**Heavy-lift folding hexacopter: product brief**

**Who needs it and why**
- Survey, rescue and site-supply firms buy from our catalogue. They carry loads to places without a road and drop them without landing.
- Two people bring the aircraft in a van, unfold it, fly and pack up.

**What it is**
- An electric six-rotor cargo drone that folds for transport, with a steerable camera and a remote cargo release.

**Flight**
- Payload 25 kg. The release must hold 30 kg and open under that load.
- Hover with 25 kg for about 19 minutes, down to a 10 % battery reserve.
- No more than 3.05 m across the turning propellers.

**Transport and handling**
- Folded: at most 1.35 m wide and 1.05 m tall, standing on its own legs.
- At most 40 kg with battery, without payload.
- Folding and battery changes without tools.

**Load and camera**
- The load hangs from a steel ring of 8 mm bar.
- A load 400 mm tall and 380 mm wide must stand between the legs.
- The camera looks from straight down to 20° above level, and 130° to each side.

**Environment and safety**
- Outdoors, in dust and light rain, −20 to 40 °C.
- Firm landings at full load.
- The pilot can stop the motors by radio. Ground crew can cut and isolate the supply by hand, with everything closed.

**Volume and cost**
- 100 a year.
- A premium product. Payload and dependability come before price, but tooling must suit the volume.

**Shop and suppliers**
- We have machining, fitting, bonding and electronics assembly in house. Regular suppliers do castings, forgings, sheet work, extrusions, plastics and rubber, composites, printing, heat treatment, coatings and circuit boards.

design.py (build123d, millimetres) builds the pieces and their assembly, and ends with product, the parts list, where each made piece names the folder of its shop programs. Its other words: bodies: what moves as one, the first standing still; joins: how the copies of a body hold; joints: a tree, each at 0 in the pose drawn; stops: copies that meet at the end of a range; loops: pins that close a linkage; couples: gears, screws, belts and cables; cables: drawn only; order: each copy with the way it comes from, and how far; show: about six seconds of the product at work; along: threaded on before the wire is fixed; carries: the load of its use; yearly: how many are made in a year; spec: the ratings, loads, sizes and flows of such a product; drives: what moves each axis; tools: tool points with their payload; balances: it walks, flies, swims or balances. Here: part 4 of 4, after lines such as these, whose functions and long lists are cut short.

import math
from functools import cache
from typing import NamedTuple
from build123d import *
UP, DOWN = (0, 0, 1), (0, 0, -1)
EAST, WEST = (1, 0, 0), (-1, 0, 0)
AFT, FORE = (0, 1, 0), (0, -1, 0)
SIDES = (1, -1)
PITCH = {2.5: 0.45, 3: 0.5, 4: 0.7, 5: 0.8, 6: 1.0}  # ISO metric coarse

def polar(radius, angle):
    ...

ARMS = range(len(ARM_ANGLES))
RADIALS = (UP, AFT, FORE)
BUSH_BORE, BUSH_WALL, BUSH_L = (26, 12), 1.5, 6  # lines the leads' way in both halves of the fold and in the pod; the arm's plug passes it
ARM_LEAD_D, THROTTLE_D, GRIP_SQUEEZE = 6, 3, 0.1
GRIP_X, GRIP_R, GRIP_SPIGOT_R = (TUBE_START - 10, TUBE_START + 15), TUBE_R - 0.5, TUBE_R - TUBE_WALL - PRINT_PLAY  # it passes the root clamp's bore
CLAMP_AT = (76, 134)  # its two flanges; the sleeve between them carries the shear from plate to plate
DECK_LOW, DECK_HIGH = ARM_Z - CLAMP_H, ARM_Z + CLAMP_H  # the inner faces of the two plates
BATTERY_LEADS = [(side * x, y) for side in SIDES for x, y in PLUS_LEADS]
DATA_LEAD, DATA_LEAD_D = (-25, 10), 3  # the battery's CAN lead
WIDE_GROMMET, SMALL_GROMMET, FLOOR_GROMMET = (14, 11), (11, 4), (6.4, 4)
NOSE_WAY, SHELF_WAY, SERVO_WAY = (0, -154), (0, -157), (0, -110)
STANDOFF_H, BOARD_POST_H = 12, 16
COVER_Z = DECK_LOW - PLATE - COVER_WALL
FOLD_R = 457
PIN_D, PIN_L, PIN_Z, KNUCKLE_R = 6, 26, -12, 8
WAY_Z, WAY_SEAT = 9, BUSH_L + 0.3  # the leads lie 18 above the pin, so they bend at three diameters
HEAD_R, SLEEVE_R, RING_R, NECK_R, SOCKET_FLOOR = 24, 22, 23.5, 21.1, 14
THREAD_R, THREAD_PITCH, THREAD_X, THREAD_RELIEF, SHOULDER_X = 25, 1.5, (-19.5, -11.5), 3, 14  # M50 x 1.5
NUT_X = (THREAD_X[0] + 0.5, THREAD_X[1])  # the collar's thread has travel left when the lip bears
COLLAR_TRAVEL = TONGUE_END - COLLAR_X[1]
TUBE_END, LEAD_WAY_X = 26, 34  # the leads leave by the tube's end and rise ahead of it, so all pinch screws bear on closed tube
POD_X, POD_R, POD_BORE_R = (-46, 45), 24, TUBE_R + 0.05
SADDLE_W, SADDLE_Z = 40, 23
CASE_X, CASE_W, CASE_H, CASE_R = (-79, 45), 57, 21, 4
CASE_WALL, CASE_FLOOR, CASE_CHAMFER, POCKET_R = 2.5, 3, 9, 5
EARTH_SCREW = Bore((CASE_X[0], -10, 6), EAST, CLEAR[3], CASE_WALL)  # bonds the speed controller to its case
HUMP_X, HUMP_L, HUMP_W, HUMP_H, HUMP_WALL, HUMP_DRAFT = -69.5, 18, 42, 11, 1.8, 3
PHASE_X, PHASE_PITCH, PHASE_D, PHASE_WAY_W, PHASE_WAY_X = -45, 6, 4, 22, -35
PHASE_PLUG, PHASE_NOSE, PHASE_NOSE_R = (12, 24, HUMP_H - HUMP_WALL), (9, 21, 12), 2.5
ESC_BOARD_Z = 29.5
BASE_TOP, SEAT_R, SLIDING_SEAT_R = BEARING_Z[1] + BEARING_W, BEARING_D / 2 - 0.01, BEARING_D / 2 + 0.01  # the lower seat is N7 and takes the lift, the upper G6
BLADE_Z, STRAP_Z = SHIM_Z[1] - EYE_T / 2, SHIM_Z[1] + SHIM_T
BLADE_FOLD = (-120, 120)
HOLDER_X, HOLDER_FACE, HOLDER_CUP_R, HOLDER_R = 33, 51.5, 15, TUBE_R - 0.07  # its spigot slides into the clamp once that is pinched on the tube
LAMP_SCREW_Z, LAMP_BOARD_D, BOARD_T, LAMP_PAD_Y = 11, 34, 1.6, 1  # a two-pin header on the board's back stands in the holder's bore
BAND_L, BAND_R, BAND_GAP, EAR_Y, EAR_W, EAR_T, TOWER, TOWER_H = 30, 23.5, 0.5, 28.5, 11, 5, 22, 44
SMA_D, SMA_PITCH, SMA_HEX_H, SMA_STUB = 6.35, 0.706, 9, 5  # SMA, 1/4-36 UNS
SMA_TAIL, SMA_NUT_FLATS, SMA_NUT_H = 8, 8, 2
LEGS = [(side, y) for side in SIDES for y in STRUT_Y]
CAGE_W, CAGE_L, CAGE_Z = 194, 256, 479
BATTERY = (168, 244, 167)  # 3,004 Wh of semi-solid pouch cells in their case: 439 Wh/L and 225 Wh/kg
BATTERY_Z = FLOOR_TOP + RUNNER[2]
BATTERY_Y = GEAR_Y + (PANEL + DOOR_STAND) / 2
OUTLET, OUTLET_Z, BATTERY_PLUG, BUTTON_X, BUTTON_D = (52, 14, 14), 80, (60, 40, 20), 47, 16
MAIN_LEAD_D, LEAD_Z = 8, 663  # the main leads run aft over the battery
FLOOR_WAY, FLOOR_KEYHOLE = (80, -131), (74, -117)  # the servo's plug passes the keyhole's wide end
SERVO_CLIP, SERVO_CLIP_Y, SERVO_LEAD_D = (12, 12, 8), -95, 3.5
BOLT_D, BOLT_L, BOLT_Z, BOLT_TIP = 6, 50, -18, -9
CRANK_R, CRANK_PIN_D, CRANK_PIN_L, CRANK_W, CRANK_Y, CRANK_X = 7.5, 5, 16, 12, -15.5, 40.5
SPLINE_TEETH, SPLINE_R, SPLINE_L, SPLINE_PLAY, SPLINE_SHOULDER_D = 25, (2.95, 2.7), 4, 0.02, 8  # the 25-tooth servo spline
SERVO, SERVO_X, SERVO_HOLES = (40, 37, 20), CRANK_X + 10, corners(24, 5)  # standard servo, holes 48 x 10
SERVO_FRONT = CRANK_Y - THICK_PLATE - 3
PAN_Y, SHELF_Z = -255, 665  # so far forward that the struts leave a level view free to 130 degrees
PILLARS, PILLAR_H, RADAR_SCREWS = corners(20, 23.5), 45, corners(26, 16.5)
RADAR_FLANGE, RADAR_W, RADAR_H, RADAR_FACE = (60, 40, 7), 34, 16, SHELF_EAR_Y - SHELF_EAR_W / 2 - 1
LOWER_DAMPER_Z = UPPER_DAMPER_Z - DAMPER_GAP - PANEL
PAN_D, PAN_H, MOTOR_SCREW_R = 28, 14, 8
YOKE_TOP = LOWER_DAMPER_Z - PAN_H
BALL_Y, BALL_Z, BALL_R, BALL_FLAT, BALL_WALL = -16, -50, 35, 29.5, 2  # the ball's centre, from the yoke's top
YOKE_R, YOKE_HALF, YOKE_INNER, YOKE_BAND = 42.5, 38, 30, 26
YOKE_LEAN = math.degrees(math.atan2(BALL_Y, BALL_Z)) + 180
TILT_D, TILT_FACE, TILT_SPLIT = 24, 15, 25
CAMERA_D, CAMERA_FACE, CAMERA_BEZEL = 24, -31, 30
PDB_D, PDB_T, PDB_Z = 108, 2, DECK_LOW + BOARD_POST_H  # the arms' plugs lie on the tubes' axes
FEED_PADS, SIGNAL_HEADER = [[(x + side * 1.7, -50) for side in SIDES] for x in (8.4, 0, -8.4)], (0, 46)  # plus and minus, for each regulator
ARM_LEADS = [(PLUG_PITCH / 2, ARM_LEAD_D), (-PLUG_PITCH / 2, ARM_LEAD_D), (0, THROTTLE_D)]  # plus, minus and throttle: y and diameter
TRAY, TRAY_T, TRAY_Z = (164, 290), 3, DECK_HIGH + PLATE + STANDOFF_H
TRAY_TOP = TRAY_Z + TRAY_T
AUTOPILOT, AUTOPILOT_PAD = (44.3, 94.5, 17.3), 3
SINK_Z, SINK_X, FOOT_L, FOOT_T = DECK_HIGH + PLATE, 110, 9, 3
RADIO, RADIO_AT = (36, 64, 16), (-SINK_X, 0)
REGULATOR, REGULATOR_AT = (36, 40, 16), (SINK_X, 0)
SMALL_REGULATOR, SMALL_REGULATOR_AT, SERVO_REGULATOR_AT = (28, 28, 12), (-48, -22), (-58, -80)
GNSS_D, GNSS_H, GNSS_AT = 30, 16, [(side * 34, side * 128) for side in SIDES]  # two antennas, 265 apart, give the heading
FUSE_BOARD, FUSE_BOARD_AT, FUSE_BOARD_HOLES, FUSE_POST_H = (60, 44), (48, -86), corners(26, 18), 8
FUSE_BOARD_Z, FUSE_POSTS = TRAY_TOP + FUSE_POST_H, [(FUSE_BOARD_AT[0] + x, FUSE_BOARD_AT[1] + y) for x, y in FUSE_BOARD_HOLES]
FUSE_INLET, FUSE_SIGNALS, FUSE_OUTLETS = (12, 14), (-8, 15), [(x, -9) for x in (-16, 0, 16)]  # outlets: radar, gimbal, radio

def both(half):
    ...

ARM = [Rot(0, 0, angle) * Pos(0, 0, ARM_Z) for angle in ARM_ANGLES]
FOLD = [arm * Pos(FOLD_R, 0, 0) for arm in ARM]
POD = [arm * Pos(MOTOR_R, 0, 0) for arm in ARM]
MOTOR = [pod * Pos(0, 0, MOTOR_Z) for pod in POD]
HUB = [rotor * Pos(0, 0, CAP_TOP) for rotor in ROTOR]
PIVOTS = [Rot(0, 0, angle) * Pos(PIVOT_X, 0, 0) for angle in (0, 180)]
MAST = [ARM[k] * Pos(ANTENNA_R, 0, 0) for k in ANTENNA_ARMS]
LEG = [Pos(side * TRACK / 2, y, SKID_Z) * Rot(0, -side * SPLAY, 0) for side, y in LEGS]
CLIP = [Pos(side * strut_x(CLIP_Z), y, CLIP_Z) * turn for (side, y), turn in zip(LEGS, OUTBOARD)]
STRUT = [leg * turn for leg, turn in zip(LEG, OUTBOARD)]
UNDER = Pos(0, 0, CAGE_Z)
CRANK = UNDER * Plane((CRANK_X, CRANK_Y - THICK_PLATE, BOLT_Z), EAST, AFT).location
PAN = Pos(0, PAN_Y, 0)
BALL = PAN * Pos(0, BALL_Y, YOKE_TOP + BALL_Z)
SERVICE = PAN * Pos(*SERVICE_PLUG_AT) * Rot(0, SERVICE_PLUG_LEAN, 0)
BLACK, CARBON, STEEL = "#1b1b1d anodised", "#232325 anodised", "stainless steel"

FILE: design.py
ALLOY, STRONG, SHEET = "aluminium 6061-T6", "aluminium 7075-T6", "aluminium 5052-H32"


def point(frame, at=(0, 0, 0)):
    return [round(v, 3) for v in (frame * Pos(*at)).position]


def way(frame, direction):
    return [round(b - a, 5) for a, b in zip(frame.position, (frame * Pos(*direction)).position)]


def thread(male, d, pitch, start, end):
    return {"male": male, "d": d, "pitch": pitch, "from": list(start), "to": list(end)}


def made(names, material, finish):
    return {name: {"folder": name.lower().replace(" ", "_"), "material": material, "finish": finish} for name in names.split(", ")}


def standard(names, size, finish=STEEL):
    return {name: {"bought": size, "finish": finish} for name in names.split(", ")}


def unit(name, finish, grams, **more):
    return {"bought": name, "finish": finish, "grams": grams, **more}


def copies(name, count, first=1):
    return [f"{name}-{n}" for n in range(first, first + count)]


def on(k, name, count=1):
    """The copies of a piece that belong to arm, leg or mast k."""
    return copies(name, count, k * count + 1)


def one(k, name):
    return f"{name}-{k + 1}"


def blades(k):
    return on(k // 2, "Blade CW" if k % 2 else "Blade CCW", 2)


def motor_threads(along):
    return [thread(False, 2.5, PITCH[2.5], at := Vector(along) * side * MOTOR_SCREW_R, at + Vector(0, 0, 4.5)) for side in SIDES]


MAIN_MOTOR = "frameless outrunner motor 96 x 18, 36 slots, 42 poles, 100 rpm/V, 52 V 120 A peak"
PAN_MOTOR = "gimbal motor 28 x 14, 12 V 1 A, with bearings, magnetic encoder and 16-way slip ring"
TILT_MOTOR = "gimbal motor 24 x 15, 12 V 1 A, with bearings, magnetic encoder and 12-way slip ring"
RELEASE_SERVO = "waterproof brushless servo, standard size, 12 V 5 A, 6 N m at stall, 180 degrees, 25-tooth spline"
ARM_CONNECTOR = "XT120 connector 60 A, 120 A peak, with signal pins"

# Every screw that ends in metal is set with threadlocker. Collar, fork and tongue are hard anodised; their thread, lip and O-ring are greased.
# Each collar is laser marked, twice round the smooth band beside its flange and in 3 mm letters: TWO PEOPLE: HOLD POD UNTIL ARM HANGS.
pieces = {
    **made("Lower plate, Upper plate, Cage floor, Cage front, Gimbal bracket, Strut, Skid", STRONG, CARBON),
    **made("Inner tube, Outer tube", ALLOY, CARBON),
    **made("Cage side, Cage door, Upper damper plate, Lower damper plate", SHEET, CARBON),
    **made("Hinge fork, Hinge tongue, Lock collar, Stop ring, Rotor cap, Prop hub, Hub plate, Blade core, Release crank", STRONG, BLACK),
    **made("Root clamp, Pod clamp, Controller case, Controller lid, Motor base, Lamp holder", ALLOY, BLACK),
    **made("Leg bracket, Skid tee, Top rail, Floor rail, Gimbal ledge, Ball cap, Release body, Servo bracket, Strut clip, Battery keeper", ALLOY, BLACK),
    **made("Rotor ring", "mild steel S235", "#2a2a2b zinc"),
    **made("Rotor shaft, Blade bush, Bolt spool, Release bolt", "stainless steel 420", STEEL),
    **made("Bearing spacer, Shaft retainer", "stainless steel 303", STEEL),
    **made("Canopy, Lower cover", "ABS", "#111113 plastic"),
    **made("Root fairing, Terminal cap, Lead grip", "PA6-GF30", "#232325 plastic"),
    **made("Blade CCW, Blade CW", "PA6-GF30", "#55555a plastic"),
    **made("Blade washer", "acetal (POM)", "black plastic"),
    **made("Lead bush", "PA6", "black plastic"),
    **made("Lamp lens", "PC", "clear"),
    **made("Canopy block, Antenna clamp, Lead saddle, Saddle cap, Gimbal yoke, Camera ball", "PA12", "#1e1e20 plastic"),
    **made("Skid sleeve, Battery pad, Window foam", "foam", "black rubber"),
    **made("Phase seal", "silicone", "black rubber"),
    **made("Avionics tray, Battery runner", "phenolic laminate", "black plastic"),
    **made("Distribution board, Fuse board", "FR4", "green plastic"),
    **made("Lamp board", "FR4", "white plastic"),
    **standard("Fork screw, Ring screw, Tee pin screw, Clip pin screw", "ISO7380 M3x5"),
    **standard("Pod pin screw, Terminal cap screw, Fuse board screw, Module screw", "ISO7380 M3x6"),
    **standard("Case screw, Earth screw, Holder screw, Gimbal top screw, Pillar screw, Damper plate screw", "ISO7380 M3x8"),
    **standard("Standoff screw, Standoff foot screw, Servo bracket screw, Servo screw, Crank screw", "ISO7380 M3x8"),
    **standard("Side screw, Front screw", "ISO7380 M3x8", "blackened steel"),
    **standard("Rear lid screw, Root pin screw", "ISO7380 M3x10"),
    **standard("Canopy screw", "ISO7380 M3x12"),
    **standard("Saddle screw", "ISO7380 M3x25"),
    **standard("Strut screw", "ISO7380 M4x8"),
    **standard("Base screw, Bracket low screw, Bracket top screw", "ISO7380 M4x10"),
    **standard("Floor screw", "ISO7380 M4x12"),
    **standard("Top rail screw", "ISO7380 M4x14"),
    **standard("Ledge screw", "ISO7380 M4x30"),
    **standard("Plate screw", "ISO7380 M5x12", "zinc steel"),  # class 10.9
    **standard("Clamp screw", "ISO7380 M5x35", "zinc steel"),  # class 10.9
    **standard("Blade bolt", "ISO7380 M6x30"),
    **standard("Retainer screw, Release screw", "ISO7380 M5x10"),
    **standard("Pan stator screw", "ISO7380 M2.5x5"),
    **standard("Tilt rotor screw", "ISO7380 M2.5x6"),
    **standard("Pan rotor screw", "ISO7380 M2.5x8"),
    **standard("Tilt stator screw", "ISO7380 M2.5x10"),
    **standard("Heel screw, Antenna screw, Clip screw", "ISO4762 M3x16"),
    **standard("Lid screw", "ISO4762 M3x25"),
    **standard("Pinch screw, Tee screw, Hub screw", "ISO4762 M4x16"),
    **standard("Lens screw", "TAPPING 2.2x13"),
    **standard("Grip screw", "TAPPING 2.9x13"),
    **standard("Antenna nut, Clip nut, Damper plate nut", "ISO10511 M3"),
    **standard("Tee nut", "ISO10511 M4"),
    **standard("Door nut", "CLINCH M4"),
    **standard("Canopy insert, Saddle insert", "INSERT M3x6", "brass"),
    **standard("Clamp dowel", "ISO2338 4x8"),
    **standard("Tilt pin", "ISO2338 3x14"),
    **standard("Bearing outer ring, Bearing inner ring", "BEARING 6001"),
    **standard("Idler outer ring, Idler inner ring", "BEARING 623"),
    **standard("Collar seal", "ORING 47x2", "black rubber"),
    **standard("Lens seal", "ORING 38x1.5", "black rubber"),
    "Hinge pin": unit("hardened stainless dowel pin ISO 8734, 6 x 26", STEEL, 5.7, material="stainless steel 420"),
    "Crank pin": unit("hardened stainless dowel pin ISO 8734, 5 x 16", STEEL, 2.4, material="stainless steel 420"),
    "Blade spring": unit("nested wave spring 21 x 17, two turns, 3 high when free, 105 N at 1.6", STEEL, 0.45, material="stainless spring steel 301"),
    "Preload spring": unit("bearing preload wave spring 27.5 x 22.5, 3.5 high when free, 65 N at 2", STEEL, 0.6, material="stainless spring steel 301"),
    "Bolt bush": unit("PTFE-lined plain bush ISO 3547, 6 x 8 x 10", "bronze", 1.7, material="phosphor bronze"),
    "Crank washer": unit("large washer ISO 7093, 3.2 x 9 x 0.8", STEEL, 0.35, material="stainless steel 304"),
    "Thumb screw": unit("knurled thumb screw M4 x 8 with a locking patch, red anodised head", "#b01c1c anodised", 4, threads=[thread(True, 4, 0.7, (0, 0, 0), (0, 0, -8))]),
    **{name: unit(f"hexagon aluminium standoff M3 x {height}, tapped through", BLACK, grams, material=ALLOY, threads=[thread(False, 3, 0.5, (0, 0, 0), (0, 0, height))])
       for name, height, grams in (("Standoff", STANDOFF_H, 0.7), ("Short standoff", FUSE_POST_H, 0.5), ("Board standoff", BOARD_POST_H, 0.9))},
    "Rail spacer": unit("stainless spacer 4.2 x 8 x 3", STEEL, 0.9, material="stainless steel 303"),
    "Gimbal pillar": unit("round aluminium standoff M3 x 45", BLACK, 2, material=ALLOY, threads=[thread(False, 3, 0.5, (0, 0, 0), (0, 0, 9)), thread(False, 3, 0.5, (0, 0, PILLAR_H), (0, 0, PILLAR_H - 9))]),
    **{name: unit(f"slit cable grommet {bore} x {hole} for a wall of {wall}", "black rubber", 1, material="rubber EPDM")
       for name, (hole, bore), wall in (("Grommet", WIDE_GROMMET, 5), ("Bracket grommet", WIDE_GROMMET, 3), ("Small grommet", SMALL_GROMMET, 5), ("Floor grommet", FLOOR_GROMMET, 3))},
    "Hatch edging": unit("rubber edging, U section for a wall of 3, 350 long", "black rubber", 6, material="rubber EPDM"),
    "Lead clip": unit("self-adhesive cable clip for 3.5 mm", "black plastic", 0.4, material="PA6"),
    "Damper": unit("gimbal damper ball 13 x 26", "black rubber", 2, material="silicone"),
    "Stator": unit(MAIN_MOTOR, "copper", 520),
    "Magnet ring": unit(MAIN_MOTOR, "nickel", 82),
    "Speed controller": unit("FOC speed controller 14S, 120 A peak, with a phase socket and a 12 V lamp output, potted", "green plastic", 110,
                             threads=[thread(False, 3, 0.5, *((CASE_X[0] + CASE_WALL + x, EARTH_SCREW.at[1], SADDLE_Z + EARTH_SCREW.at[2]) for x in (0, 7.5)))]),
    "Phase plug": unit("keyed three-pole motor plug, right-angled, 60 A, 120 A peak", "yellow plastic", 8),
    "Arm socket": unit(ARM_CONNECTOR + ", board socket", "yellow plastic", 9),
    "Arm plug": unit(ARM_CONNECTOR + ", cable plug", "yellow plastic", 9),
    "Current sensor": unit("Hall current sensor 800 A, aperture 26 x 9", "blue plastic", 20),
    "Battery": unit("semi-solid lithium battery 14S 51.8 V 58 Ah, 250 A, 500 A peak, with fuse, protection board, thermistor, CAN, power button and handle", "#0c0c0d plastic", 13340),
    "Battery plug": unit("keyed anti-spark battery plug 350 A, 750 A peak, two contacts a pole and three for data", "black plastic", 90),
    "Battery strap": unit("hook-and-loop battery strap 25 x 800", "black plastic", 22, material="fabric", flexible=True),
    "Flight controller": unit("flight controller with three inertial units, barometer and two supply inputs, 5 V 2.5 A", "#d9701e plastic", 75),
    "Damping pad": unit("self-adhesive damping pad 3 mm", "grey rubber", 3, material="foam"),
    "Radio": unit("control and video radio 2.4 GHz, four antenna ports, Ethernet, cooled through its base, 12 V 1 A", BLACK, 70),
    "RTK receiver": unit("RTK satellite receiver with heading from two antennas, CAN, 5 V 0.3 A", BLACK, 25),
    "Regulator": unit("power module, 14S in, 12 V 10 A and 5.3 V 3 A out, cooled through its base", "#3a3a3d paint", 55),
    "Servo regulator": unit("servo power module, 14S in, 12 V out, limited to 6 A, with a servo socket and its signal input", "#3a3a3d paint", 18),
    "Autopilot regulator": unit("power module, 14S in, 5.3 V 3 A out", "#3a3a3d paint", 18),
    "GNSS antenna": unit("multi-band GNSS antenna 30 x 16", "black plastic", 18),
    "Antenna jack": unit("SMA panel jack, 1/4-36", "nickel", 5, threads=[thread(True, SMA_D, SMA_PITCH, (0, 0, a), (0, 0, b)) for a, b in ((SMA_HEX_H, SMA_HEX_H + SMA_STUB), (0, -SMA_TAIL))]),
    "Jack nut": unit("SMA panel nut, 1/4-36", "nickel", 0.4, material="brass C360", threads=[thread(False, SMA_D, SMA_PITCH, (0, 0, 0), (0, 0, SMA_NUT_H))]),
    "Blade antenna": unit("blade antenna 2.4 GHz, SMA", "#2b2b2e plastic", 20, threads=[thread(False, SMA_D, SMA_PITCH, (0, 0, 0), (0, 0, SMA_STUB))]),
    "Whip antenna": unit("right-angle whip antenna 2.4 GHz, SMA", "black plastic", 11, threads=[thread(False, SMA_D, SMA_PITCH, (0, 0, 0), (0, 0, SMA_STUB))]),
    "Obstacle radar": unit("obstacle radar 77 GHz, CAN, 12 V 0.2 A", "black plastic", 45, threads=[thread(False, 3, 0.5, (x, y, 0), (x, y, -RADAR_FLANGE[2])) for x, y in RADAR_SCREWS]),
    "Gimbal controller": unit("two-axis gimbal controller, CAN and Ethernet, 12 V 2 A", "black plastic", 12),
    "Service plug": unit("four-pin cable plug, 2 mm pitch, for the gimbal's set-up", "white plastic", 0.3),
    "Pan stator": unit(PAN_MOTOR, BLACK, 20, threads=motor_threads(EAST)),
    "Pan rotor": unit(PAN_MOTOR, BLACK, 16, threads=motor_threads(AFT)),
    "Tilt stator": unit(TILT_MOTOR, BLACK, 14, threads=motor_threads(AFT)),
    "Tilt rotor": unit(TILT_MOTOR, BLACK, 15, threads=motor_threads(EAST)),
    "Camera": unit("camera module with lens and inertial sensor, 24 mm barrel, Ethernet, 12 V 0.3 A", "#0a0a0c plastic", 28),
    "Release servo": unit(RELEASE_SERVO, "black plastic", 80),
    "Servo spline": unit(RELEASE_SERVO, STEEL, 3, threads=[thread(False, 3, 0.5, (0, 0, SPLINE_L), (0, 0, SPLINE_L - 7))]),
}
for name, male, span in (("Hinge fork", True, THREAD_X), ("Lock collar", False, NUT_X)):
    pieces[name]["threads"] = [thread(male, 2 * THREAD_R, THREAD_PITCH, *((x, 0, 0) for x in span))]

ON_OUTER_ARM = {"Hinge tongue": 1, "Stop ring": 1, "Ring screw": 3, "Outer tube": 1, "Pod clamp": 1, "Pinch screw": 2, "Heel screw": 1, "Pod pin screw": 1,
                "Controller case": 1, "Case screw": 4, "Speed controller": 1, "Earth screw": 1, "Controller lid": 1, "Lid screw": 2, "Rear lid screw": 2,
                "Phase plug": 1, "Phase seal": 1, "Terminal cap": 1, "Terminal cap screw": 2, "Motor base": 1, "Base screw": 4, "Stator": 1, "Bearing outer ring": 2, "Preload spring": 1,
                "Lamp holder": 1, "Holder screw": 2, "Lamp board": 1, "Lens seal": 1, "Lamp lens": 1, "Lens screw": 2}
ON_ROTOR = {"Rotor shaft": 1, "Bearing inner ring": 2, "Bearing spacer": 1, "Shaft retainer": 1, "Retainer screw": 1, "Rotor cap": 1, "Rotor ring": 1, "Magnet ring": 1,
            "Prop hub": 1, "Hub screw": 4, "Hub plate": 1, "Blade bush": 2, "Blade spring": 2, "Blade washer": 4, "Blade bolt": 2}
ON_TRAY = ["Damping pad-1", "RTK receiver-1", "Autopilot regulator-1", "Servo regulator-1", *copies("GNSS antenna", 2)]
UNLOCKED = round(360 * COLLAR_TRAVEL / THREAD_PITCH)

bodies = {
    "frame": ["Lower plate-1"],
    "yoke": ["Gimbal yoke-1", "Pan rotor-1", *copies("Pan rotor screw", 2), "Tilt stator-1", *copies("Tilt stator screw", 2), "Tilt pin-1", "Idler inner ring-1"],
    "camera": ["Camera ball-1", "Camera-1", "Ball cap-1", "Tilt rotor-1", *copies("Tilt rotor screw", 2), "Idler outer ring-1"],
    "crank": ["Release crank-1", "Servo spline-1", "Crank washer-1", "Crank screw-1", "Crank pin-1"],
    "bolt": ["Release bolt-1", "Bolt spool-1"],
}
joints = [
    {"name": "pan", "type": "hinge", "on": "frame", "moves": "yoke", "at": [0, PAN_Y, YOKE_TOP], "axis": UP, "range": [-150, 150]},
    {"name": "tilt", "type": "hinge", "on": "yoke", "moves": "camera", "at": point(BALL), "axis": WEST, "range": [-90, 25]},
    {"name": "release", "type": "hinge", "on": "frame", "moves": "crank", "at": point(CRANK), "axis": FORE, "range": [0, 180]},
    {"name": "bolt", "type": "slide", "on": "frame", "moves": "bolt", "at": point(UNDER, (0, 0, BOLT_Z)), "axis": EAST, "range": [0, 2 * CRANK_R]},
]
drives = [
    {"joint": "pan", "by": ["Pan stator-1", "Pan rotor-1"], "rated": 0.06, "peak": 0.1, "speed": 90},
    {"joint": "tilt", "by": ["Tilt stator-1", "Tilt rotor-1"], "rated": 0.04, "peak": 0.07, "speed": 90},
    {"joint": "release", "by": ["Release servo-1", "Servo spline-1"], "rated": 2, "peak": 6, "speed": 300},
]
stops, couples = [], []
joins = [
    *([block, "Canopy-1", "glue"] for block in copies("Canopy block", 4)),
    *([one(k, "Canopy insert"), one(k, "Canopy block"), "press"] for k in range(4)),  # melted in
    *([one(k, "Door nut"), one(k, "Cage side"), "press"] for k in range(2)),
    *([insert, "Saddle cap-1", "press"] for insert in copies("Saddle insert", 2)),
    ["Battery pad-1", "Cage front-1", "glue"], ["Battery pad-2", "Cage door-1", "glue"], *([runner, "Cage floor-1", "glue"] for runner in copies("Battery runner", 2)),
    ["Battery strap-1", "Battery-1", "tie"],  # closed by hook and loop under the floor
    ["Battery plug-1", "Battery-1", "press"],  # it and the arms' plugs are pulled by hand
    *([grommet, "Lower plate-1", "snap"] for grommet in ("Grommet-1", "Small grommet-1")),
    ["Window foam-1", "Lower plate-1", "press"], ["Hatch edging-1", "Upper plate-1", "snap"], ["Lead clip-1", "Cage floor-1", "glue"],
    ["Bracket grommet-1", "Gimbal bracket-1", "snap"], ["Floor grommet-1", "Cage floor-1", "snap"],
    *([damper, plate, "snap"] for damper in copies("Damper", 4) for plate in ("Upper damper plate-1", "Lower damper plate-1")),
    *([one(k, "Skid tee"), tube, "clamp"] for k in range(4) for tube in (one(k, "Strut"), one(k // 2, "Skid"))),
    *([one(k, "Skid sleeve"), one(k // 2, "Skid"), "press"] for k in range(4)),
    ["Crank pin-1", "Release crank-1", "press"], ["Release bolt-1", "Bolt spool-1", "glue"], *([bush, "Release body-1", "press"] for bush in copies("Bolt bush", 3)),
    ["Gimbal controller-1", "Lower damper plate-1", "glue"], ["Camera-1", "Camera ball-1", "glue"], ["Ball cap-1", "Camera ball-1", "glue"],
    ["Idler outer ring-1", "Ball cap-1", "press"], ["Idler inner ring-1", "Tilt pin-1", "press"], ["Tilt pin-1", "Gimbal yoke-1", "glue"],
    ["Current sensor-1", "Distribution board-1", "glue"], ["Flight controller-1", "Damping pad-1", "glue"],
    *([name, "Avionics tray-1", "glue"] for name in ON_TRAY),  # on foam tape, which peels off for service
]
for k in ARMS:
    n = k + 1
    tongue_bush, fork_bush, pod_bush = on(k, "Lead bush", 3)
    bodies[f"arm {n}"] = [*(copy for name, count in ON_OUTER_ARM.items() for copy in on(k, name, count)), tongue_bush, pod_bush]
    bodies[f"collar {n}"] = [one(k, "Lock collar")]
    bodies[f"rotor {n}"] = [copy for name, count in ON_ROTOR.items() for copy in on(k, name, count)]
    joints += [
        {"name": f"fold {n}", "type": "hinge", "on": "frame", "moves": f"arm {n}", "at": point(FOLD[k], (0, 0, PIN_Z)), "axis": way(ARM[k], AFT), "range": [0, 90],
         "after": {f"collar {n}.turn": UNLOCKED}, "holds_by": [one(k, "Lock collar"), one(k, "Hinge fork")]},
        {"name": f"collar {n}", "type": "turn-slide", "on": f"arm {n}", "moves": f"collar {n}", "at": point(FOLD[k]), "axis": way(ARM[k], EAST),
         "range": {"slide": [0, COLLAR_TRAVEL], "turn": [0, UNLOCKED]}},
        {"name": f"rotor {n}", "type": "hinge", "on": f"arm {n}", "moves": f"rotor {n}", "at": point(MOTOR[k], (0, 0, BASE_TOP)), "axis": UP},
    ]
    drives.append({"joint": f"rotor {n}", "by": [one(k, "Stator"), one(k, "Magnet ring")], "rated": 6, "peak": 11, "speed": 24000})
    stops += [{"joint": f"fold {n}", "at": 90, "between": [one(k, "Hinge tongue"), one(k, "Hinge fork")]},
              *({"joint": f"collar {n}.slide", "at": at, "between": [one(k, "Lock collar"), one(k, stop)]} for at, stop in ((0, "Hinge tongue"), (COLLAR_TRAVEL, "Stop ring")))]
    couples.append({"follows": f"collar {n}.slide", "drive": f"collar {n}.turn", "ratio": THREAD_PITCH / 360, "between": [one(k, "Hinge fork"), one(k, "Lock collar")]})
    for letter, blade, core, pivot, washer in zip("ab", blades(k), on(k, "Blade core", 2), PIVOTS, on(k, "Blade washer", 4)):
        bodies[f"blade {n}{letter}"] = [blade, core]
        joins.append([blade, core, "overmould"])
        joints.append({"name": f"blade {n}{letter}", "type": "hinge", "on": f"rotor {n}", "moves": f"blade {n}{letter}", "at": point(HUB[k] * pivot, (0, 0, BLADE_Z)),
                       "axis": DOWN if k % 2 else UP, "range": BLADE_FOLD, "holds_by": [washer, blade]})
    joins += [[one(k, a), one(k, b), how] for a, b, how in (
        ("Root fairing", "Inner tube", "glue"), ("Hinge fork", "Inner tube", "glue"), ("Hinge tongue", "Outer tube", "glue"), ("Hinge pin", "Hinge fork", "glue"),
        ("Root clamp", "Inner tube", "clamp"), ("Pod clamp", "Outer tube", "clamp"), ("Speed controller", "Controller case", "glue"), ("Stator", "Motor base", "glue"), ("Magnet ring", "Rotor ring", "glue"),
        ("Phase seal", "Controller lid", "glue"), ("Rotor ring", "Rotor cap", "press"), ("Arm plug", "Arm socket", "press"))]
    joins += [[bush, one(k, name), "glue"] for bush, name in ((tongue_bush, "Hinge tongue"), (fork_bush, "Hinge fork"), (pod_bush, "Controller case"))]
    joins.append([on(k, "Bearing outer ring", 2)[0], one(k, "Motor base"), "press"])
    joins += [[dowel, one(k, "Root clamp"), "press"] for dowel in on(k, "Clamp dowel", 2)]
    joins.append([one(k, "Arm socket"), "Distribution board-1", "solder"])


def cable(d, colour, *runs):
    """runs: a body, the frame that its points are given in, and pairs of point and direction."""
    return {"d": d, "finish": f"{colour} rubber", "through": [[body, point(frame, at), way(frame, to)] for body, frame, *points in runs for at, to in points]}


def fixed(d, colour, *points):
    return cable(d, colour, ("frame", Location(), *points))


COIL_X, COIL_R, COIL_PITCH, COIL_TURNS = 100, 12, 110, 2


def arm_lead(k, y, d, colour):
    """From the arm's plug, through its grip, both tubes and the fold's bushes, up to the speed controller. Its coil in the outer tube gives 46 mm, of which folding takes 28."""
    z, bend, coil = WAY_Z - BUSH_BORE[1] / 2 + ARM_LEAD_D / 2, 3 * ARM_LEAD_D, []
    for quarter in range(4 * COIL_TURNS + 1):
        u, v = polar(COIL_R, 90 - 7 * y + 90 * quarter)
        coil.append(((COIL_X + COIL_PITCH * quarter / 4, u, v), (COIL_PITCH / math.tau / COIL_R, -v / COIL_R, u / COIL_R)))
    return cable(d, colour,
                 ("frame", ARM[k], *(((x, y, 0), EAST) for x in GRIP_X), ((CLAMP_AT[1], y, z), EAST), ((FOLD_R - SOCKET_FLOOR, y, z), EAST), ((FOLD_R - 1, y, z), EAST)),
                 (f"arm {k + 1}", FOLD[k], ((1, y, z), EAST), ((2 * SOCKET_FLOOR, y, z), EAST), *coil),
                 (f"arm {k + 1}", POD[k], ((POD_X[0], y, 0), EAST), ((LEAD_WAY_X - bend, y, 0), EAST), ((LEAD_WAY_X, y, bend), UP), ((LEAD_WAY_X, y, ESC_BOARD_Z), UP)))


def lamp_lead(k, y, colour):
    """From the speed controller once round the holder's cup, which lets the lamp come out 60 mm, to the header on its board."""
    x, radius = LEAD_WAY_X + 4.7, 11 + y
    return cable(1.5, colour, (f"arm {k + 1}", POD[k], ((x, y, ESC_BOARD_Z), DOWN), ((x, y, 20), DOWN), ((x, radius, 0), DOWN), ((x, 0, -radius), FORE), ((x, -radius, 0), UP),
                               ((x, -radius, 5), UP), ((x, -5.5, 10.5 + y), AFT), ((x, y, 5), DOWN), ((x + 5, y, 0), EAST), ((HOLDER_FACE, y, 0), EAST)))


def battery_lead(x, y, d, colour, *end):
    """From the plug in a loop that lets it be drawn and swung clear, through the door's notch and the saddle, and up through the belly's window."""
    loop, bend = (LEAD_Z - PLUG_Z) / 2, 3 * d
    return fixed(d, colour, ((x, PLUG_REAR, PLUG_Z), AFT), ((x, PLUG_REAR + loop, PLUG_Z + loop), UP), ((x, PLUG_REAR, LEAD_Z), FORE),
                 ((x, y + bend, LEAD_Z), FORE), ((x, y, LEAD_Z + bend), UP), *end)


def to_the_rear_port(x):
    """From under the distribution board round its edge, through the hatch and the tray, to the flight controller."""
    return ((x, 51, PDB_Z - 6), AFT), ((x, 60, PDB_TOP + 1), UP), ((x, 51, DECK_HIGH), UP), ((x, 57, TRAY_TOP + 1), UP), ((x, REAR_PORT, PORT_Z), FORE)


def feed(pads, *points):
    """A regulator's two leads, from their pads straight up through the hatch and the tray; points give their way from there, for the lane of each."""
    return [fixed(2, colour, ((*pad, PDB_TOP), UP), ((*pad, DECK_HIGH + 2), UP), ((pad[0], -53, TRAY_TOP), (0, -0.3, 1)), *((Vector(at) + Vector(apart) * side, to) for at, to, apart in points))
            for pad, side, colour in zip(pads, SIDES, POLES)]


def fuse_port(at, way=UP, rise=0):
    """Where a lead stands in one of the fuse board's headers."""
    return (FUSE_BOARD_AT[0] + at[0], FUSE_BOARD_AT[1] + at[1], FUSE_BOARD_Z + BOARD_T + rise), way


def down_the_nose(x, *end):
    return ((x, NOSE_LANE, DECK_HIGH + 2), DOWN), ((x, NOSE_LANE, SHELF_Z - 2), DOWN), *end


# Supply: the battery gives 52 V, 165 A in hover and 480 A with all six rotors at full speed, through its fuse and switch, its anti-spark plug,
#   two 6 AWG silicone leads a pole and the current sensor to the distribution board. The flight controller holds the sum under the battery's 500 A, and under 250 A after ten seconds.
#   Six XT120 sockets on the board feed the speed controllers (27 A in hover, 80 A at full speed, 120 A while one speeds up) by 8 AWG leads; their signal pins carry the throttle and its return.
#   Each controller drives its motor by three phase leads and a plug, without encoder or brake, and its lamp board with 12 V, 0.06 A.
#   Three regulators take 52 V, each behind its own fuse that breaks 1,500 A DC.
#   The autopilot's (2 A fuse) gives 5.3 V, 3 A to the flight controller, and through that to the RTK receiver and the current sensor.
#   The main one (5 A fuse) gives 5.3 V to the flight controller's second input, so that either may fail, and 12 V, 10 A to the fuse board, which has a fused outlet each
#   for radar (0.2 A), gimbal (2 A) and radio (1 A), and adds the flight controller's signals to their leads.
#   The servo's (3.15 A fuse) gives 12 V, limited to 6 A, to the release servo alone, and passes its signal on.
#   Low battery: the flight controller reads the pack's voltage from a divider on the distribution board, and its charge, cells and temperature by the plug's CAN lead.
#   It warns at 25 % or 47.6 V, and lands at 10 % or 44.8 V, well before the pack's protection opens at 39 V; it doesn't arm on a cold or part-charged pack.
#   The gimbal controller drives the pan motor by a lead of seven cores, and through the slip rings the tilt motor (three phases), its encoder and the camera's inertial sensor
# (five cores), and the camera's supply and Ethernet (six).
#   Heading: the RTK receiver takes it from its two antennas, since no compass can be trusted above these currents.
#   Stop: the radio's motor-cut command disarms all six controllers; the battery's button cuts the supply, and pulling its plug isolates everything. Both lie in the door's window.
PDB_TOP, PORT_Z, FRONT_PORT, REAR_PORT = PDB_Z + PDB_T, TRAY_TOP + 11, -AUTOPILOT[1] / 2, AUTOPILOT[1] / 2
PLUG_REAR, PLUG_Z = BATTERY_Y + BATTERY[1] / 2 + BATTERY_PLUG[1], BATTERY_Z + OUTLET_Z
SINK_PORT_Z, REGULATOR_FRONT, RADIO_FRONT = SINK_Z + 12, -REGULATOR[1] / 2, -RADIO[1] / 2
SMALL_REGULATOR_SIDE, SERVO_REGULATOR_SIDE = (x + SMALL_REGULATOR[0] / 2 for x, _ in (SMALL_REGULATOR_AT, SERVO_REGULATOR_AT))
RADAR_OUTLET, GIMBAL_OUTLET, RADIO_OUTLET = FUSE_OUTLETS
NOSE_LANE, RADAR_REAR = NOSE_WAY[1] - 2, PAN_Y + RADAR_FLANGE[1] / 2
POLES = ("red", "black")
cables = []
for k in ARMS:
    cables += [arm_lead(k, y, d, colour) for (y, d), colour in zip(ARM_LEADS, (*POLES, "white"))]
    cables += [cable(PHASE_D, colour, (f"arm {k + 1}", MOTOR[k], *(((x, lane * PHASE_PITCH, PHASE_D / 2), WEST) for x in (PHASE_X, HUMP_X + PHASE_PLUG[0] / 2))))
               for lane, colour in zip((-1, 0, 1), ("blue", "yellow", "orange"))]
    cables += [lamp_lead(k, side * LAMP_PAD_Y, colour) for side, colour in zip(SIDES, POLES)]
cables += [
    *(battery_lead(x, y, MAIN_LEAD_D, POLES[x < 0], ((x, y, PDB_Z), UP)) for x, y in BATTERY_LEADS),
    battery_lead(*DATA_LEAD, DATA_LEAD_D, "green", ((*DATA_LEAD, DECK_LOW), UP), ((-23, 20, PDB_Z - 6), (0.3, 1, 0)), *to_the_rear_port(-7)),  # the battery's data
    fixed(3, "grey", ((*SIGNAL_HEADER, PDB_TOP), UP), ((0, 51, DECK_HIGH + 2), (0, 0.2, 1)), ((0, 57, TRAY_TOP + 1), UP), ((0, REAR_PORT, PORT_Z), FORE)),  # throttle signals and the pack's voltage
    fixed(2, "blue", ((7, 18, PDB_Z - 6), AFT), *to_the_rear_port(7)),  # current sensor

    *feed(FEED_PADS[0], ((20, -57, TRAY_TOP + 8), EAST, (0, 1.3, 0)), ((84, -55, TRAY_TOP + 7), EAST, (0, 1.3, 0)), ((100, -34, SINK_PORT_Z + 1), AFT, (-1.3, 0, 0)),
          ((100, REGULATOR_FRONT, SINK_PORT_Z), AFT, (-1.3, 0, 0))),  # the regulator's supply
    *feed(FEED_PADS[1], ((-5, -64, TRAY_TOP + 8), (-0.6, -1, 0), (1.2, -0.7, 0)), ((-32, -80, TRAY_TOP + 6), WEST, (0, -1.3, 0)),
          ((SERVO_REGULATOR_SIDE, -80, TRAY_TOP + 6), WEST, (0, -1.3, 0))),  # the servo's regulator's supply
    *feed(FEED_PADS[2], ((-20, -57, TRAY_TOP + 7), WEST, (0, -1.3, 0)), ((-36, -55, TRAY_TOP + 6), WEST, (0, -1.3, 0)), ((-48, -43, TRAY_TOP + 6), AFT, (-1.3, 0, 0)),
          ((-48, SMALL_REGULATOR_AT[1] - SMALL_REGULATOR[1] / 2, TRAY_TOP + 6), AFT, (-1.3, 0, 0))),  # the autopilot's regulator's supply
    fixed(3, "red", *(((x, SMALL_REGULATOR_AT[1], TRAY_TOP + 8), EAST) for x in (SMALL_REGULATOR_SIDE, -AUTOPILOT[0] / 2))),  # 5.3 V
    fixed(3, "red", ((SINK_X - 8, REGULATOR[1] / 2, SINK_PORT_Z), AFT), ((SINK_X - 18, 31, TRAY_TOP + 3), (-1, 0, 0.5)), ((78, 16, TRAY_TOP + 8), FORE), ((62, -6, TRAY_TOP + 8), WEST),
          ((AUTOPILOT[0] / 2, -6, TRAY_TOP + 8), WEST)),  # 5.3 V, the second supply
    *(fixed(2.5, colour, ((SINK_X + 8 + lane, REGULATOR_FRONT, SINK_PORT_Z), FORE), ((SINK_X + 2 + lane, -42, TRAY_TOP + 3), (-0.5, -1, 0.5)),
            ((76 + lane, -64 - lane, PORT_Z + 14), (-1, -0.5, 0.1)), *(fuse_port((FUSE_INLET[0] + lane, FUSE_INLET[1]), DOWN, rise) for rise in (4, 0)))
      for lane, colour in zip((-2, 2), POLES)),  # 12 V
    fixed(3, "grey", ((8, FRONT_PORT, PORT_Z + 3), FORE), ((27, -67, PORT_Z + 14), (1, -0.4, 0)), fuse_port(FUSE_SIGNALS, DOWN, 3), fuse_port(FUSE_SIGNALS, DOWN)),  # the flight controller's signals
    fixed(2, "white", ((-17, FRONT_PORT, PORT_Z + 4), FORE), ((-24, -64, PORT_Z + 1), (-1, -1, -0.3)), ((SERVO_REGULATOR_SIDE, -71, TRAY_TOP + 8), WEST)),  # the servo's signal
    *(fixed(2, colour, ((30, y, PORT_Z - 2), WEST), ((AUTOPILOT[0] / 2, y, PORT_Z - 2), WEST)) for y, colour in ((19, "red"), (25, "white"))),  # RTK receiver: supply and data
    fixed(2, "black", ((54, 40, TRAY_TOP + 6), AFT), ((60, 112, TRAY_TOP + 6), AFT), ((GNSS_AT[0][0] + GNSS_D / 2, GNSS_AT[0][1], TRAY_TOP + 6), WEST)),  # rear satellite antenna
    fixed(2, "black", ((42, 40, TRAY_TOP + 6), AFT), ((0, 78, TRAY_TOP + 6), WEST), ((-77, 20, TRAY_TOP + 3), FORE), ((-77, -96, TRAY_TOP + 3), FORE),
          ((GNSS_AT[1][0] - GNSS_D / 2, GNSS_AT[1][1], TRAY_TOP + 6), EAST)),  # front satellite antenna
    fixed(2.5, "white", fuse_port(RADIO_OUTLET), fuse_port(RADIO_OUTLET, UP, 8), ((48, -84, PORT_Z + 19), (-1, 0.4, 0)), ((-14, -60, PORT_Z + 15), (-1, 0.1, -0.1)),
          ((-80, -54, PORT_Z + 1), (-1, 0, -0.4)), ((-96, RADIO_FRONT - 6, SINK_PORT_Z), AFT), ((-96, RADIO_FRONT, SINK_PORT_Z), AFT)),  # radio
    fixed(SERVO_LEAD_D, "black", ((SERVO_REGULATOR_SIDE, -89, TRAY_TOP + 7), EAST), ((-13, -102, TRAY_TOP + 8), (1, -0.6, 0)), ((*SERVO_WAY, TRAY_Z - 4), DOWN), ((*SERVO_WAY, COVER_Z - 1), DOWN),
          ((12, SERVO_WAY[1], COVER_Z - 13), EAST), ((FLOOR_WAY[0] - 12, FLOOR_WAY[1], COVER_Z - 16), EAST), ((*FLOOR_WAY, COVER_Z - 28), DOWN), ((*FLOOR_WAY, CAGE_Z), DOWN),
          ((FLOOR_WAY[0], FLOOR_WAY[1] + 11, CAGE_Z - 11), AFT), *(((FLOOR_WAY[0], SERVO_CLIP_Y + y, CAGE_Z - SERVO_CLIP[2] / 2), AFT) for y in both(3)),
          ((FLOOR_WAY[0] + 2, SERVO_FRONT - 43, CAGE_Z - 12), AFT), ((SERVO_X + SERVO[0] / 2, SERVO_FRONT - 31, CAGE_Z - 12), WEST)),  # release servo
    fixed(2.8, "black", fuse_port(RADAR_OUTLET), fuse_port(RADAR_OUTLET, UP, 3), ((24, -111, PORT_Z + 13), (-0.6, -1, 0)), ((4, -146, PORT_Z - 1), (-0.5, -0.8, -0.7)),
          *down_the_nose(0, ((0, NOSE_LANE - 15, SHELF_Z - 14), FORE), ((0, RADAR_REAR, SHELF_Z - 12), FORE))),  # radar
    fixed(2.8, "black", fuse_port(GIMBAL_OUTLET), fuse_port(GIMBAL_OUTLET, UP, 3), ((38, -110, PORT_Z + 13), (-0.8, -1, -0.1)), ((10, -145, PORT_Z - 3), (-0.7, -0.8, -0.7)),
          *down_the_nose(2.9, ((2.9, NOSE_LANE, LOWER_DAMPER_Z + 24), DOWN), *(((4, y, LOWER_DAMPER_Z + 6), FORE) for y in (NOSE_LANE - 24, PAN_Y + 35)))),  # gimbal
    fixed(2.5, "blue", ((-101, RADIO_FRONT, SINK_PORT_Z), FORE), ((-92, -58, TRAY_TOP + 6), (1, -1, 0.6)), ((-58, -80, PORT_Z + 9), (1, -0.6, 0)), ((-14, -116, PORT_Z + 9), (0.7, -1, 0)),
          ((-3, -146, PORT_Z + 1), (0, -1, -0.9)), *down_the_nose(-2.9, ((-2.9, NOSE_LANE, LOWER_DAMPER_Z + 24), DOWN), *(((-4, y, LOWER_DAMPER_Z + 6), FORE) for y in (NOSE_LANE - 24, PAN_Y + 35)))),
]
# The gimbal's leads have several cores each: four leads to the pan motor and its slip ring, three on to the tilt motor, two on to the camera
GIMBAL_LEAD_D, GIMBAL_LANE = 1.3, 1.4
cables += [cable(GIMBAL_LEAD_D, "black", ("frame", PAN * Pos(lane * GIMBAL_LANE, 0, LOWER_DAMPER_Z), ((0, 13, 8), FORE), ((0, 6, 8), FORE), ((0, 0, 2), DOWN), ((0, 0, 0), DOWN)))
           for lane in (-1.5, -0.5, 0.5, 1.5)]
cables.append(cable(2.5, "red", ("frame", PAN * Pos(0, 0, LOWER_DAMPER_Z), ((-16, 16, 7), WEST), ((-35, 7, 11), (-1, -0.3, 0))), ("frame", SERVICE, ((0, 0, 0), DOWN))))  # the gimbal's set-up lead
cables += [cable(GIMBAL_LEAD_D, "black", ("yoke", BALL * Rot(-YOKE_LEAN, 0, 0) * Pos(0, lane * GIMBAL_LANE, 0), ((0, 0, math.hypot(BALL_Y, BALL_Z)), DOWN), ((0, 0, YOKE_R + 0.5), DOWN),
                                          ((5, 0, YOKE_R - 4.6), (1, 0, -0.14)), ((27, 0, 27), (1, 0, -1)), ((34.6, 0, 11), DOWN), ((YOKE_INNER, 0, 6), WEST))) for lane in (-1, 0, 1)]
cables += [cable(GIMBAL_LEAD_D, "black", ("camera", BALL * Pos(0, 0, lane * GIMBAL_LANE), ((TILT_FACE, 0, 0), WEST), ((7, 0, 0), WEST), ((0, CAMERA_FACE + 22, 0), FORE))) for lane in (-0.5, 0.5)]
for side, mast in zip((-1, 1), MAST):  # coaxial leads from the radio, out under the nose, to the four antenna jacks
    for level in SIDES:
        x, y, lane = side * (1.6 + 0.8 * level), NOSE_WAY[1] + 2.4, side * (2 + level)
        outside = [((-104, -side * 24, -25), (1, 0, 0.3)), ((-62, -side * 23.5, 10), (1, side * 0.2, 0.6))] if level > 0 else [((-100, -side * 24, -29), EAST)]
        cables.append(cable(1.4, "black",
                            ("frame", Location(), ((lane - SINK_X, RADIO_FRONT, SINK_PORT_Z), FORE), ((lane - 99, -61, TRAY_TOP + 4), (0.9, -1, 0.6)), ((-60, lane - 87, PORT_Z + 5), (1, -0.6, 0)),
                             ((lane - 14, -120, PORT_Z + 3), (0.7, -1, -0.2)), ((x, -142, TRAY_TOP + 4), (0, -1, -0.7)), ((x, y, DECK_HIGH + 2), DOWN),
                             ((x, y, COVER_Z - 1.5), DOWN), ((x + side * 7, y + 1.5 * level, COVER_Z - 7), (side, -0.2, 0))),
                            ("frame", mast, *outside, ((-16, 0, level * 31), EAST), ((-6, 0, level * 31), EAST), ((0, 0, level * (TOWER_H - SMA_TAIL)), (0, 0, level)))))


def put(names, direction=None, travel=30, frame=Location()):
    names = [names] if isinstance(names, str) else names
    return {"put": names, **({"from": way(frame, direction), "travel": travel} if direction else {})}


def group(name, *steps):
    return {"group": name, "steps": list(steps)}


def radial_steps(names, frame):
    return [put(name, direction, 10, frame) for name, direction in zip(names, RADIALS)]


def arm_groups(k):
    """The rotor, motor, lamp, pod and whole arm number k, each built on the bench; the pod's leads are drawn through the arm with their plug on.

    The bell is balanced to G6.3 on its own shaft, with its magnets and hub on. The tubes are bonded into the locked hinge on a jig, whose four V-blocks
    hold them in line within 0.5 mm until the adhesive has cured. The lamp is plugged in and fixed last, when the pod's clamp is tight on its tube.
    """
    n, frame, grips, grip_screws = k + 1, ARM[k], on(k, "Lead grip", 2), on(k, "Grip screw", 2)
    outer, inner, (tongue_bush, fork_bush, pod_bush) = on(k, "Bearing outer ring", 2), on(k, "Bearing inner ring", 2), on(k, "Lead bush", 3)
    return [
        group(f"bell {n}", put(one(k, "Rotor cap")), put(one(k, "Rotor shaft"), DOWN, 20), put(one(k, "Rotor ring"), DOWN, 10), put(one(k, "Magnet ring"), DOWN),
              put(one(k, "Prop hub"), UP, 10), put(on(k, "Hub screw", 4), UP, 35)),
        group(f"motor {n}", put(one(k, "Motor base")), put([outer[0], inner[0]], DOWN, 20), put(one(k, "Bearing spacer"), UP), put(one(k, "Preload spring"), UP, 15),
              put([outer[1], inner[1]], UP, 12), put(one(k, "Stator"), UP, 35), put(f"@bell {n}", UP), put(one(k, "Shaft retainer"), DOWN, 10), put(one(k, "Retainer screw"), DOWN, 20),
              put(one(k, "Controller lid"), DOWN, 10), put(on(k, "Base screw", 4), DOWN, 15), put(one(k, "Phase plug"), UP, 15), put(one(k, "Phase seal"), UP, 45),
              put(one(k, "Terminal cap"), UP, 45), put(on(k, "Terminal cap screw", 2), UP, 10)),
        group(f"lamp {n}", put(one(k, "Lamp holder")), put(one(k, "Lens seal"), EAST, 10, frame), put(one(k, "Lamp board"), EAST, 10, frame),
              put(one(k, "Lamp lens"), EAST, 15, frame), put(on(k, "Lens screw", 2), WEST, 38, frame)),
        group(f"pod {n}", put(one(k, "Pod clamp")), put(one(k, "Controller case"), UP, 10), put(on(k, "Case screw", 4), UP), put(pod_bush, UP), put(one(k, "Speed controller"), UP),
              put(one(k, "Earth screw"), WEST, 12, frame), put(f"@motor {n}", UP, 20), put(on(k, "Lid screw", 2), DOWN), put(on(k, "Rear lid screw", 2), UP, 15)),
        group(f"grip {n}", put(grips[1]), put(grips[0], UP, 10), put(grip_screws[0], UP, 15), put(grip_screws[1], DOWN, 15), put(one(k, "Arm plug"), WEST, 10, frame)),
        group(f"clamp {n}", put(one(k, "Root clamp")), put(on(k, "Clamp dowel", 2), DOWN, 10)),
        group(f"tongue {n}", put(one(k, "Hinge tongue")), put(tongue_bush, WEST, 15, frame)),
        group(f"arm {n}", put(one(k, "Hinge fork")), put(fork_bush, EAST, 15, frame), put(f"@tongue {n}", EAST, 15, frame), put(one(k, "Hinge pin"), FORE, 40, frame),
              {"put": on(k, "Collar seal"), "in_place": "opened"}, put(one(k, "Lock collar"), EAST, 120, frame),
              put(one(k, "Inner tube"), WEST, 50, frame), *radial_steps(on(k, "Fork screw", 3), frame), put(one(k, "Root fairing"), WEST, 190, frame),
              put(one(k, "Stop ring"), EAST, 15, frame), put(one(k, "Outer tube"), EAST, 80, frame), *radial_steps(on(k, "Ring screw", 3), frame),
              put(f"@pod {n}", EAST, 115, frame), put(one(k, "Pod pin screw"), AFT, 10, frame), put(on(k, "Pinch screw", 2), AFT, 20, frame),
              put(one(k, "Heel screw"), FORE, 20, frame), put(f"@lamp {n}", EAST, 30, frame), put(on(k, "Holder screw", 2)[0], AFT, 12, frame),
              put(on(k, "Holder screw", 2)[1], FORE, 12, frame), put(f"@grip {n}", WEST, 17, frame)),
    ]


def blade_steps(k):
    """The blades go on, and are replaced, as a pair matched to BLADE_MATCH. Then each rotor's tips are swung past its neighbours', and must clear them by TIP_GAP_LEAST."""
    washers = on(k, "Blade washer", 4)
    return [*(group(blade, put(core), put(blade, UP)) for blade, core in zip(blades(k), on(k, "Blade core", 2))),
            put(on(k, "Blade bush", 2), UP, 15), put(on(k, "Blade spring", 2), UP, 20), put(washers[:2], UP, 20), *(put(f"@{blade}", UP, 20) for blade in blades(k)),
            put(washers[2:], UP, 10), put(one(k, "Hub plate"), UP, 10), put(on(k, "Blade bolt", 2), UP)]


def leg_steps(k):
    return [put(one(k, "Strut clip"), EAST, 20, CLIP[k]), put(one(k, "Clip screw"), UP, 20), put(one(k, "Clip nut"), DOWN, 10), put(one(k, "Strut"), DOWN, 250, STRUT[k]),
            put(one(k, "Strut screw"), EAST, 20, STRUT[k]), *(put(screw, direction, 10, STRUT[k]) for screw, direction in zip(on(k, "Clip pin screw", 2), (AFT, FORE)))]


def skid_steps(k):
    tees, sleeves, frame = on(k, "Skid tee", 2), on(k, "Skid sleeve", 2), LEG[2 * k]
    return [group(f"skid {k + 1}", put(one(k, "Skid")), put(tees[0], FORE, 320), put(tees[1], AFT, 320), put(sleeves[0], AFT, 200), put(sleeves[1], FORE, 200)),
            put(f"@skid {k + 1}", DOWN, 40, frame), put(on(k, "Tee screw", 2), WEST, 20, frame), put(on(k, "Tee nut", 2), EAST, 10, frame),
            put(on(k, "Tee pin screw", 4)[::2], EAST, 10, frame), put(on(k, "Tee pin screw", 4)[1::2], WEST, 10, frame)]


order = [
    *(step for k in ARMS for step in arm_groups(k)),
    group("board", put("Distribution board-1"), put(copies("Arm socket", 6), UP, 10), put("Current sensor-1", DOWN, 10)),
    *(group(f"cage side {k + 1}", put(one(k, "Cage side")), put(one(k, "Door nut"), (-side, 0, 0), 10)) for k, side in enumerate(SIDES)),
    group("cage door", put("Cage door-1"), put("Battery pad-2", FORE, 45)),
    group("servo", put(["Release servo-1", "Servo spline-1"]), put("Servo bracket-1", UP, 25), put(copies("Servo screw", 4), AFT, 15),
          put("Release crank-1", AFT, 10), put("Crank washer-1", AFT, 10), put("Crank screw-1", AFT, 10), put("Crank pin-1", AFT, 10)),
    group("bolt", put("Bolt spool-1"), put("Release bolt-1", WEST, 12)),
    group("release", put("Release body-1"), put("Bolt bush-1", WEST, 15), put("Bolt bush-2", EAST, 25), put("Bolt bush-3", EAST, 15)),
    group("saddle cap", put("Saddle cap-1"), put(copies("Saddle insert", 2), UP, 10)),
    group("tray", put("Avionics tray-1"), put(copies("Short standoff", 4), UP, 10), put(copies("Fuse board screw", 4, 5), DOWN, 10),
          put("Fuse board-1", UP, 10), put(copies("Fuse board screw", 4), UP, 10)),
    group("cage floor", put("Cage floor-1"), put("Floor grommet-1", UP, 10), put("Lead clip-1", DOWN, 10), put(copies("Floor rail", 2), UP, 10), put(copies("Floor screw", 8), DOWN, 15),
          put("@release", DOWN, 10), put(copies("Release screw", 2), UP, 15), put("@bolt", EAST, 45), put("@servo", FORE, 15),
          put(copies("Servo bracket screw", 2), UP, 10), put(copies("Battery runner", 2), UP, 10)),
    group("ball cap", put("Ball cap-1"), put(["Idler outer ring-1", "Idler inner ring-1"], WEST, 10)),
    group("ball", put("Camera ball-1"), put(["Tilt rotor-1", "Tilt stator-1"], EAST, 20), put(copies("Tilt rotor screw", 2), WEST, 55), put("Camera-1", FORE), put("@ball cap", WEST, 10)),
    group("gimbal head", put("Gimbal yoke-1"), put(["Pan rotor-1", "Pan stator-1"], UP, 10), put(copies("Pan rotor screw", 2), DOWN, 20),
          put("@ball", DOWN, 50, Rot(-YOKE_LEAN, 0, 0)), put(copies("Tilt stator screw", 2), EAST, 15), put("Tilt pin-1", WEST, 20),
          put("Lower damper plate-1", UP, 10), put(copies("Pan stator screw", 2), UP, 10), put("Gimbal controller-1", UP, 10)),
    group("damper plate", put("Upper damper plate-1"), put(copies("Damper plate screw", 4), UP, 10), put(copies("Damper plate nut", 4), DOWN, 10)),
    group("gimbal", put("Gimbal bracket-1"), put("Bracket grommet-1", UP, 10), put(["Gimbal ledge-1", "Obstacle radar-1"], DOWN, 10),
          put(copies("Gimbal pillar", 4), DOWN, 20), put(copies("Gimbal top screw", 10), UP, 10),
          put("@damper plate", DOWN, 10), put(copies("Pillar screw", 4), DOWN, 10), put(copies("Damper", 4), DOWN, 10), put("@gimbal head", DOWN, 10)),
    group("cage front", put("Cage front-1"), put(["Battery pad-1", "Battery keeper-1"], AFT, 10), put("@gimbal", FORE, 20), put(copies("Ledge screw", 2), AFT, 35)),
    group("canopy", put("Canopy-1"), put(copies("Canopy block", 2), FORE, 20), put(copies("Canopy block", 2, 3), AFT, 20), put(copies("Canopy insert", 4), DOWN, 10)),
    group("upper plate", put("Upper plate-1"), put("Hatch edging-1", UP, 10), put(copies("Standoff", 10), UP, 10), put(copies("Standoff foot screw", 10, 5), DOWN, 10)),
    put("Lower plate-1"),
    put(copies("Leg bracket", 4), UP, 10), put(copies("Bracket low screw", 8), DOWN, 15),
    put(copies("Board standoff", 4), UP, 10), put(copies("Standoff foot screw", 4), DOWN, 10),
    put("@board", UP, 10), put(copies("Standoff screw", 4), UP, 10),  # its leads and the battery's plug go down through the belly's window
    *(put(f"@clamp {k + 1}", UP) for k in ARMS), put(copies("Plate screw", 24), DOWN, 15),
    *(put(f"@arm {k + 1}", EAST, 120, ARM[k]) for k in ARMS),  # each plug enters its socket as the arm goes home
    put("@upper plate", UP, 20), put(copies("Plate screw", 12, 25), UP, 15), put(copies("Clamp screw", 12), UP, 40),
    put(copies("Root pin screw", 6), UP, 10), put(copies("Bracket top screw", 4), UP, 12),
    put("Lower cover-1", DOWN, 15), put(["Window foam-1", "Grommet-1", "Small grommet-1"], DOWN, 10),
    put("Lead saddle-1", DOWN, 10), put("@saddle cap", DOWN, 10), put(copies("Saddle screw", 2), UP, 70),
    put(copies("Rail spacer", 4), DOWN, 10), put(copies("Top rail", 2), DOWN, 10), put(copies("Top rail screw", 4), UP, 70),
    put("@cage side 1", EAST, 15), put("@cage side 2", WEST, 15), put("@cage floor", DOWN, 30),
    put(copies("Side screw", 6), EAST, 12), put(copies("Side screw", 6, 7), WEST, 12),
    put("@cage front", FORE, 80), put(copies("Front screw", 4), FORE, 12), put("Service plug-1", WEST, 10),
    *(step for k in range(len(LEGS)) for step in leg_steps(k)),
    *(step for k in range(len(SIDES)) for step in skid_steps(k)),
    put(["Radio-1", "Regulator-1"], UP, 20), put(copies("Module screw", 4), UP, 20),
    put("@tray", UP, 10), put(copies("Standoff screw", 10, 5), UP, 10), put(ON_TRAY, UP, 10), put("Flight controller-1", UP, 20),
    put(["Antenna clamp-1", "Antenna clamp-3"], UP), put(["Antenna clamp-2", "Antenna clamp-4"], DOWN), put(copies("Antenna screw", 4), UP, 20), put(copies("Antenna nut", 4), DOWN, 10),
    *(put(on(k, "Jack nut", 2), WEST, 20, mast) for k, mast in enumerate(MAST)),
    put(["Antenna jack-1", "Antenna jack-3"], UP, 10), put(["Antenna jack-2", "Antenna jack-4"], DOWN, 10), put(copies("Blade antenna", 2), UP, 10), put(copies("Whip antenna", 2), DOWN, 10),
    put("@canopy", UP, 110), put(copies("Canopy screw", 4), DOWN, 30),
    *(step for k in ARMS for step in blade_steps(k)),
    put("Battery-1", AFT, 260), {"put": ["Battery strap-1"], "in_place": "tied"},
    {"put": ["@cage door"], "path": [[0, 0, 4], [0, 45, 0]]}, put("Thumb screw-1", EAST, 10), put("Thumb screw-2", WEST, 10),
    put("Battery plug-1", AFT, 25),
]


def spin(turns):
    return {f"rotor {k + 1}": 360 * turns * (-1) ** k for k in ARMS}


show = [
    {"light": True, "seconds": 0.2},
    {"move": {**spin(2), "pan": 60, "tilt": -30}, "seconds": 1.2, "steady": True},
    {"move": {**spin(4), "pan": 0, "tilt": -85, "release": 180}, "seconds": 1.2, "steady": True},
    {"move": {**spin(6), "tilt": 0, "release": 0}, "seconds": 1, "steady": True},
    {"move": {**{f"blade {k + 1}{letter}": side * 88 * (-1) ** k for k in ARMS for letter, side in zip("ab", SIDES)}, **{f"collar {k + 1}.turn": UNLOCKED for k in ARMS}}, "seconds": 1.2},
    {"move": {f"fold {k + 1}": 90 for k in ARMS}, "seconds": 1.5},
]

product = {
    "name": "Heavy-lift folding hexacopter",
    "yearly": 100,
    "pieces": pieces,
    "bodies": bodies,
    "joins": joins,
    "joints": joints,
    "stops": stops,
    "couples": couples,
    "loops": [{"between": ["bolt", "crank"], "type": "slot", "at": point(CRANK, (-CRANK_R, 0, CRANK_PIN_L - 2)), "axis": AFT, "along": UP}],
    "drives": drives,
    "tools": [{"on": "Release body-1", "at": point(UNDER, (0, 0, BOLT_Z)), "payload_kg": 25}],
    "carries": [{"on": ["Release bolt-1"], "newtons": 300}],
    "balances": True,
    "cables": cables,
    "order": order,
    "show": show,
    "spec": {"grams": 39300, "volts": 52, "watts": 8500, "run_hours": 0.32,  # 64.3 kg at take-off, less 25 kg of payload; the hover ends at the landing failsafe
             "loads": [{"on": "Prop hub-1", "newtons": 210, "way": UP}],  # twice a rotor's share of the weight
             "work": [{"drive": "release", "by": "motor", "out": "bolt", "travel": 2 * CRANK_R, "newtons": 250, "rated": 2000}]},  # the bolt's friction under 30 kg, in a dry ring
}
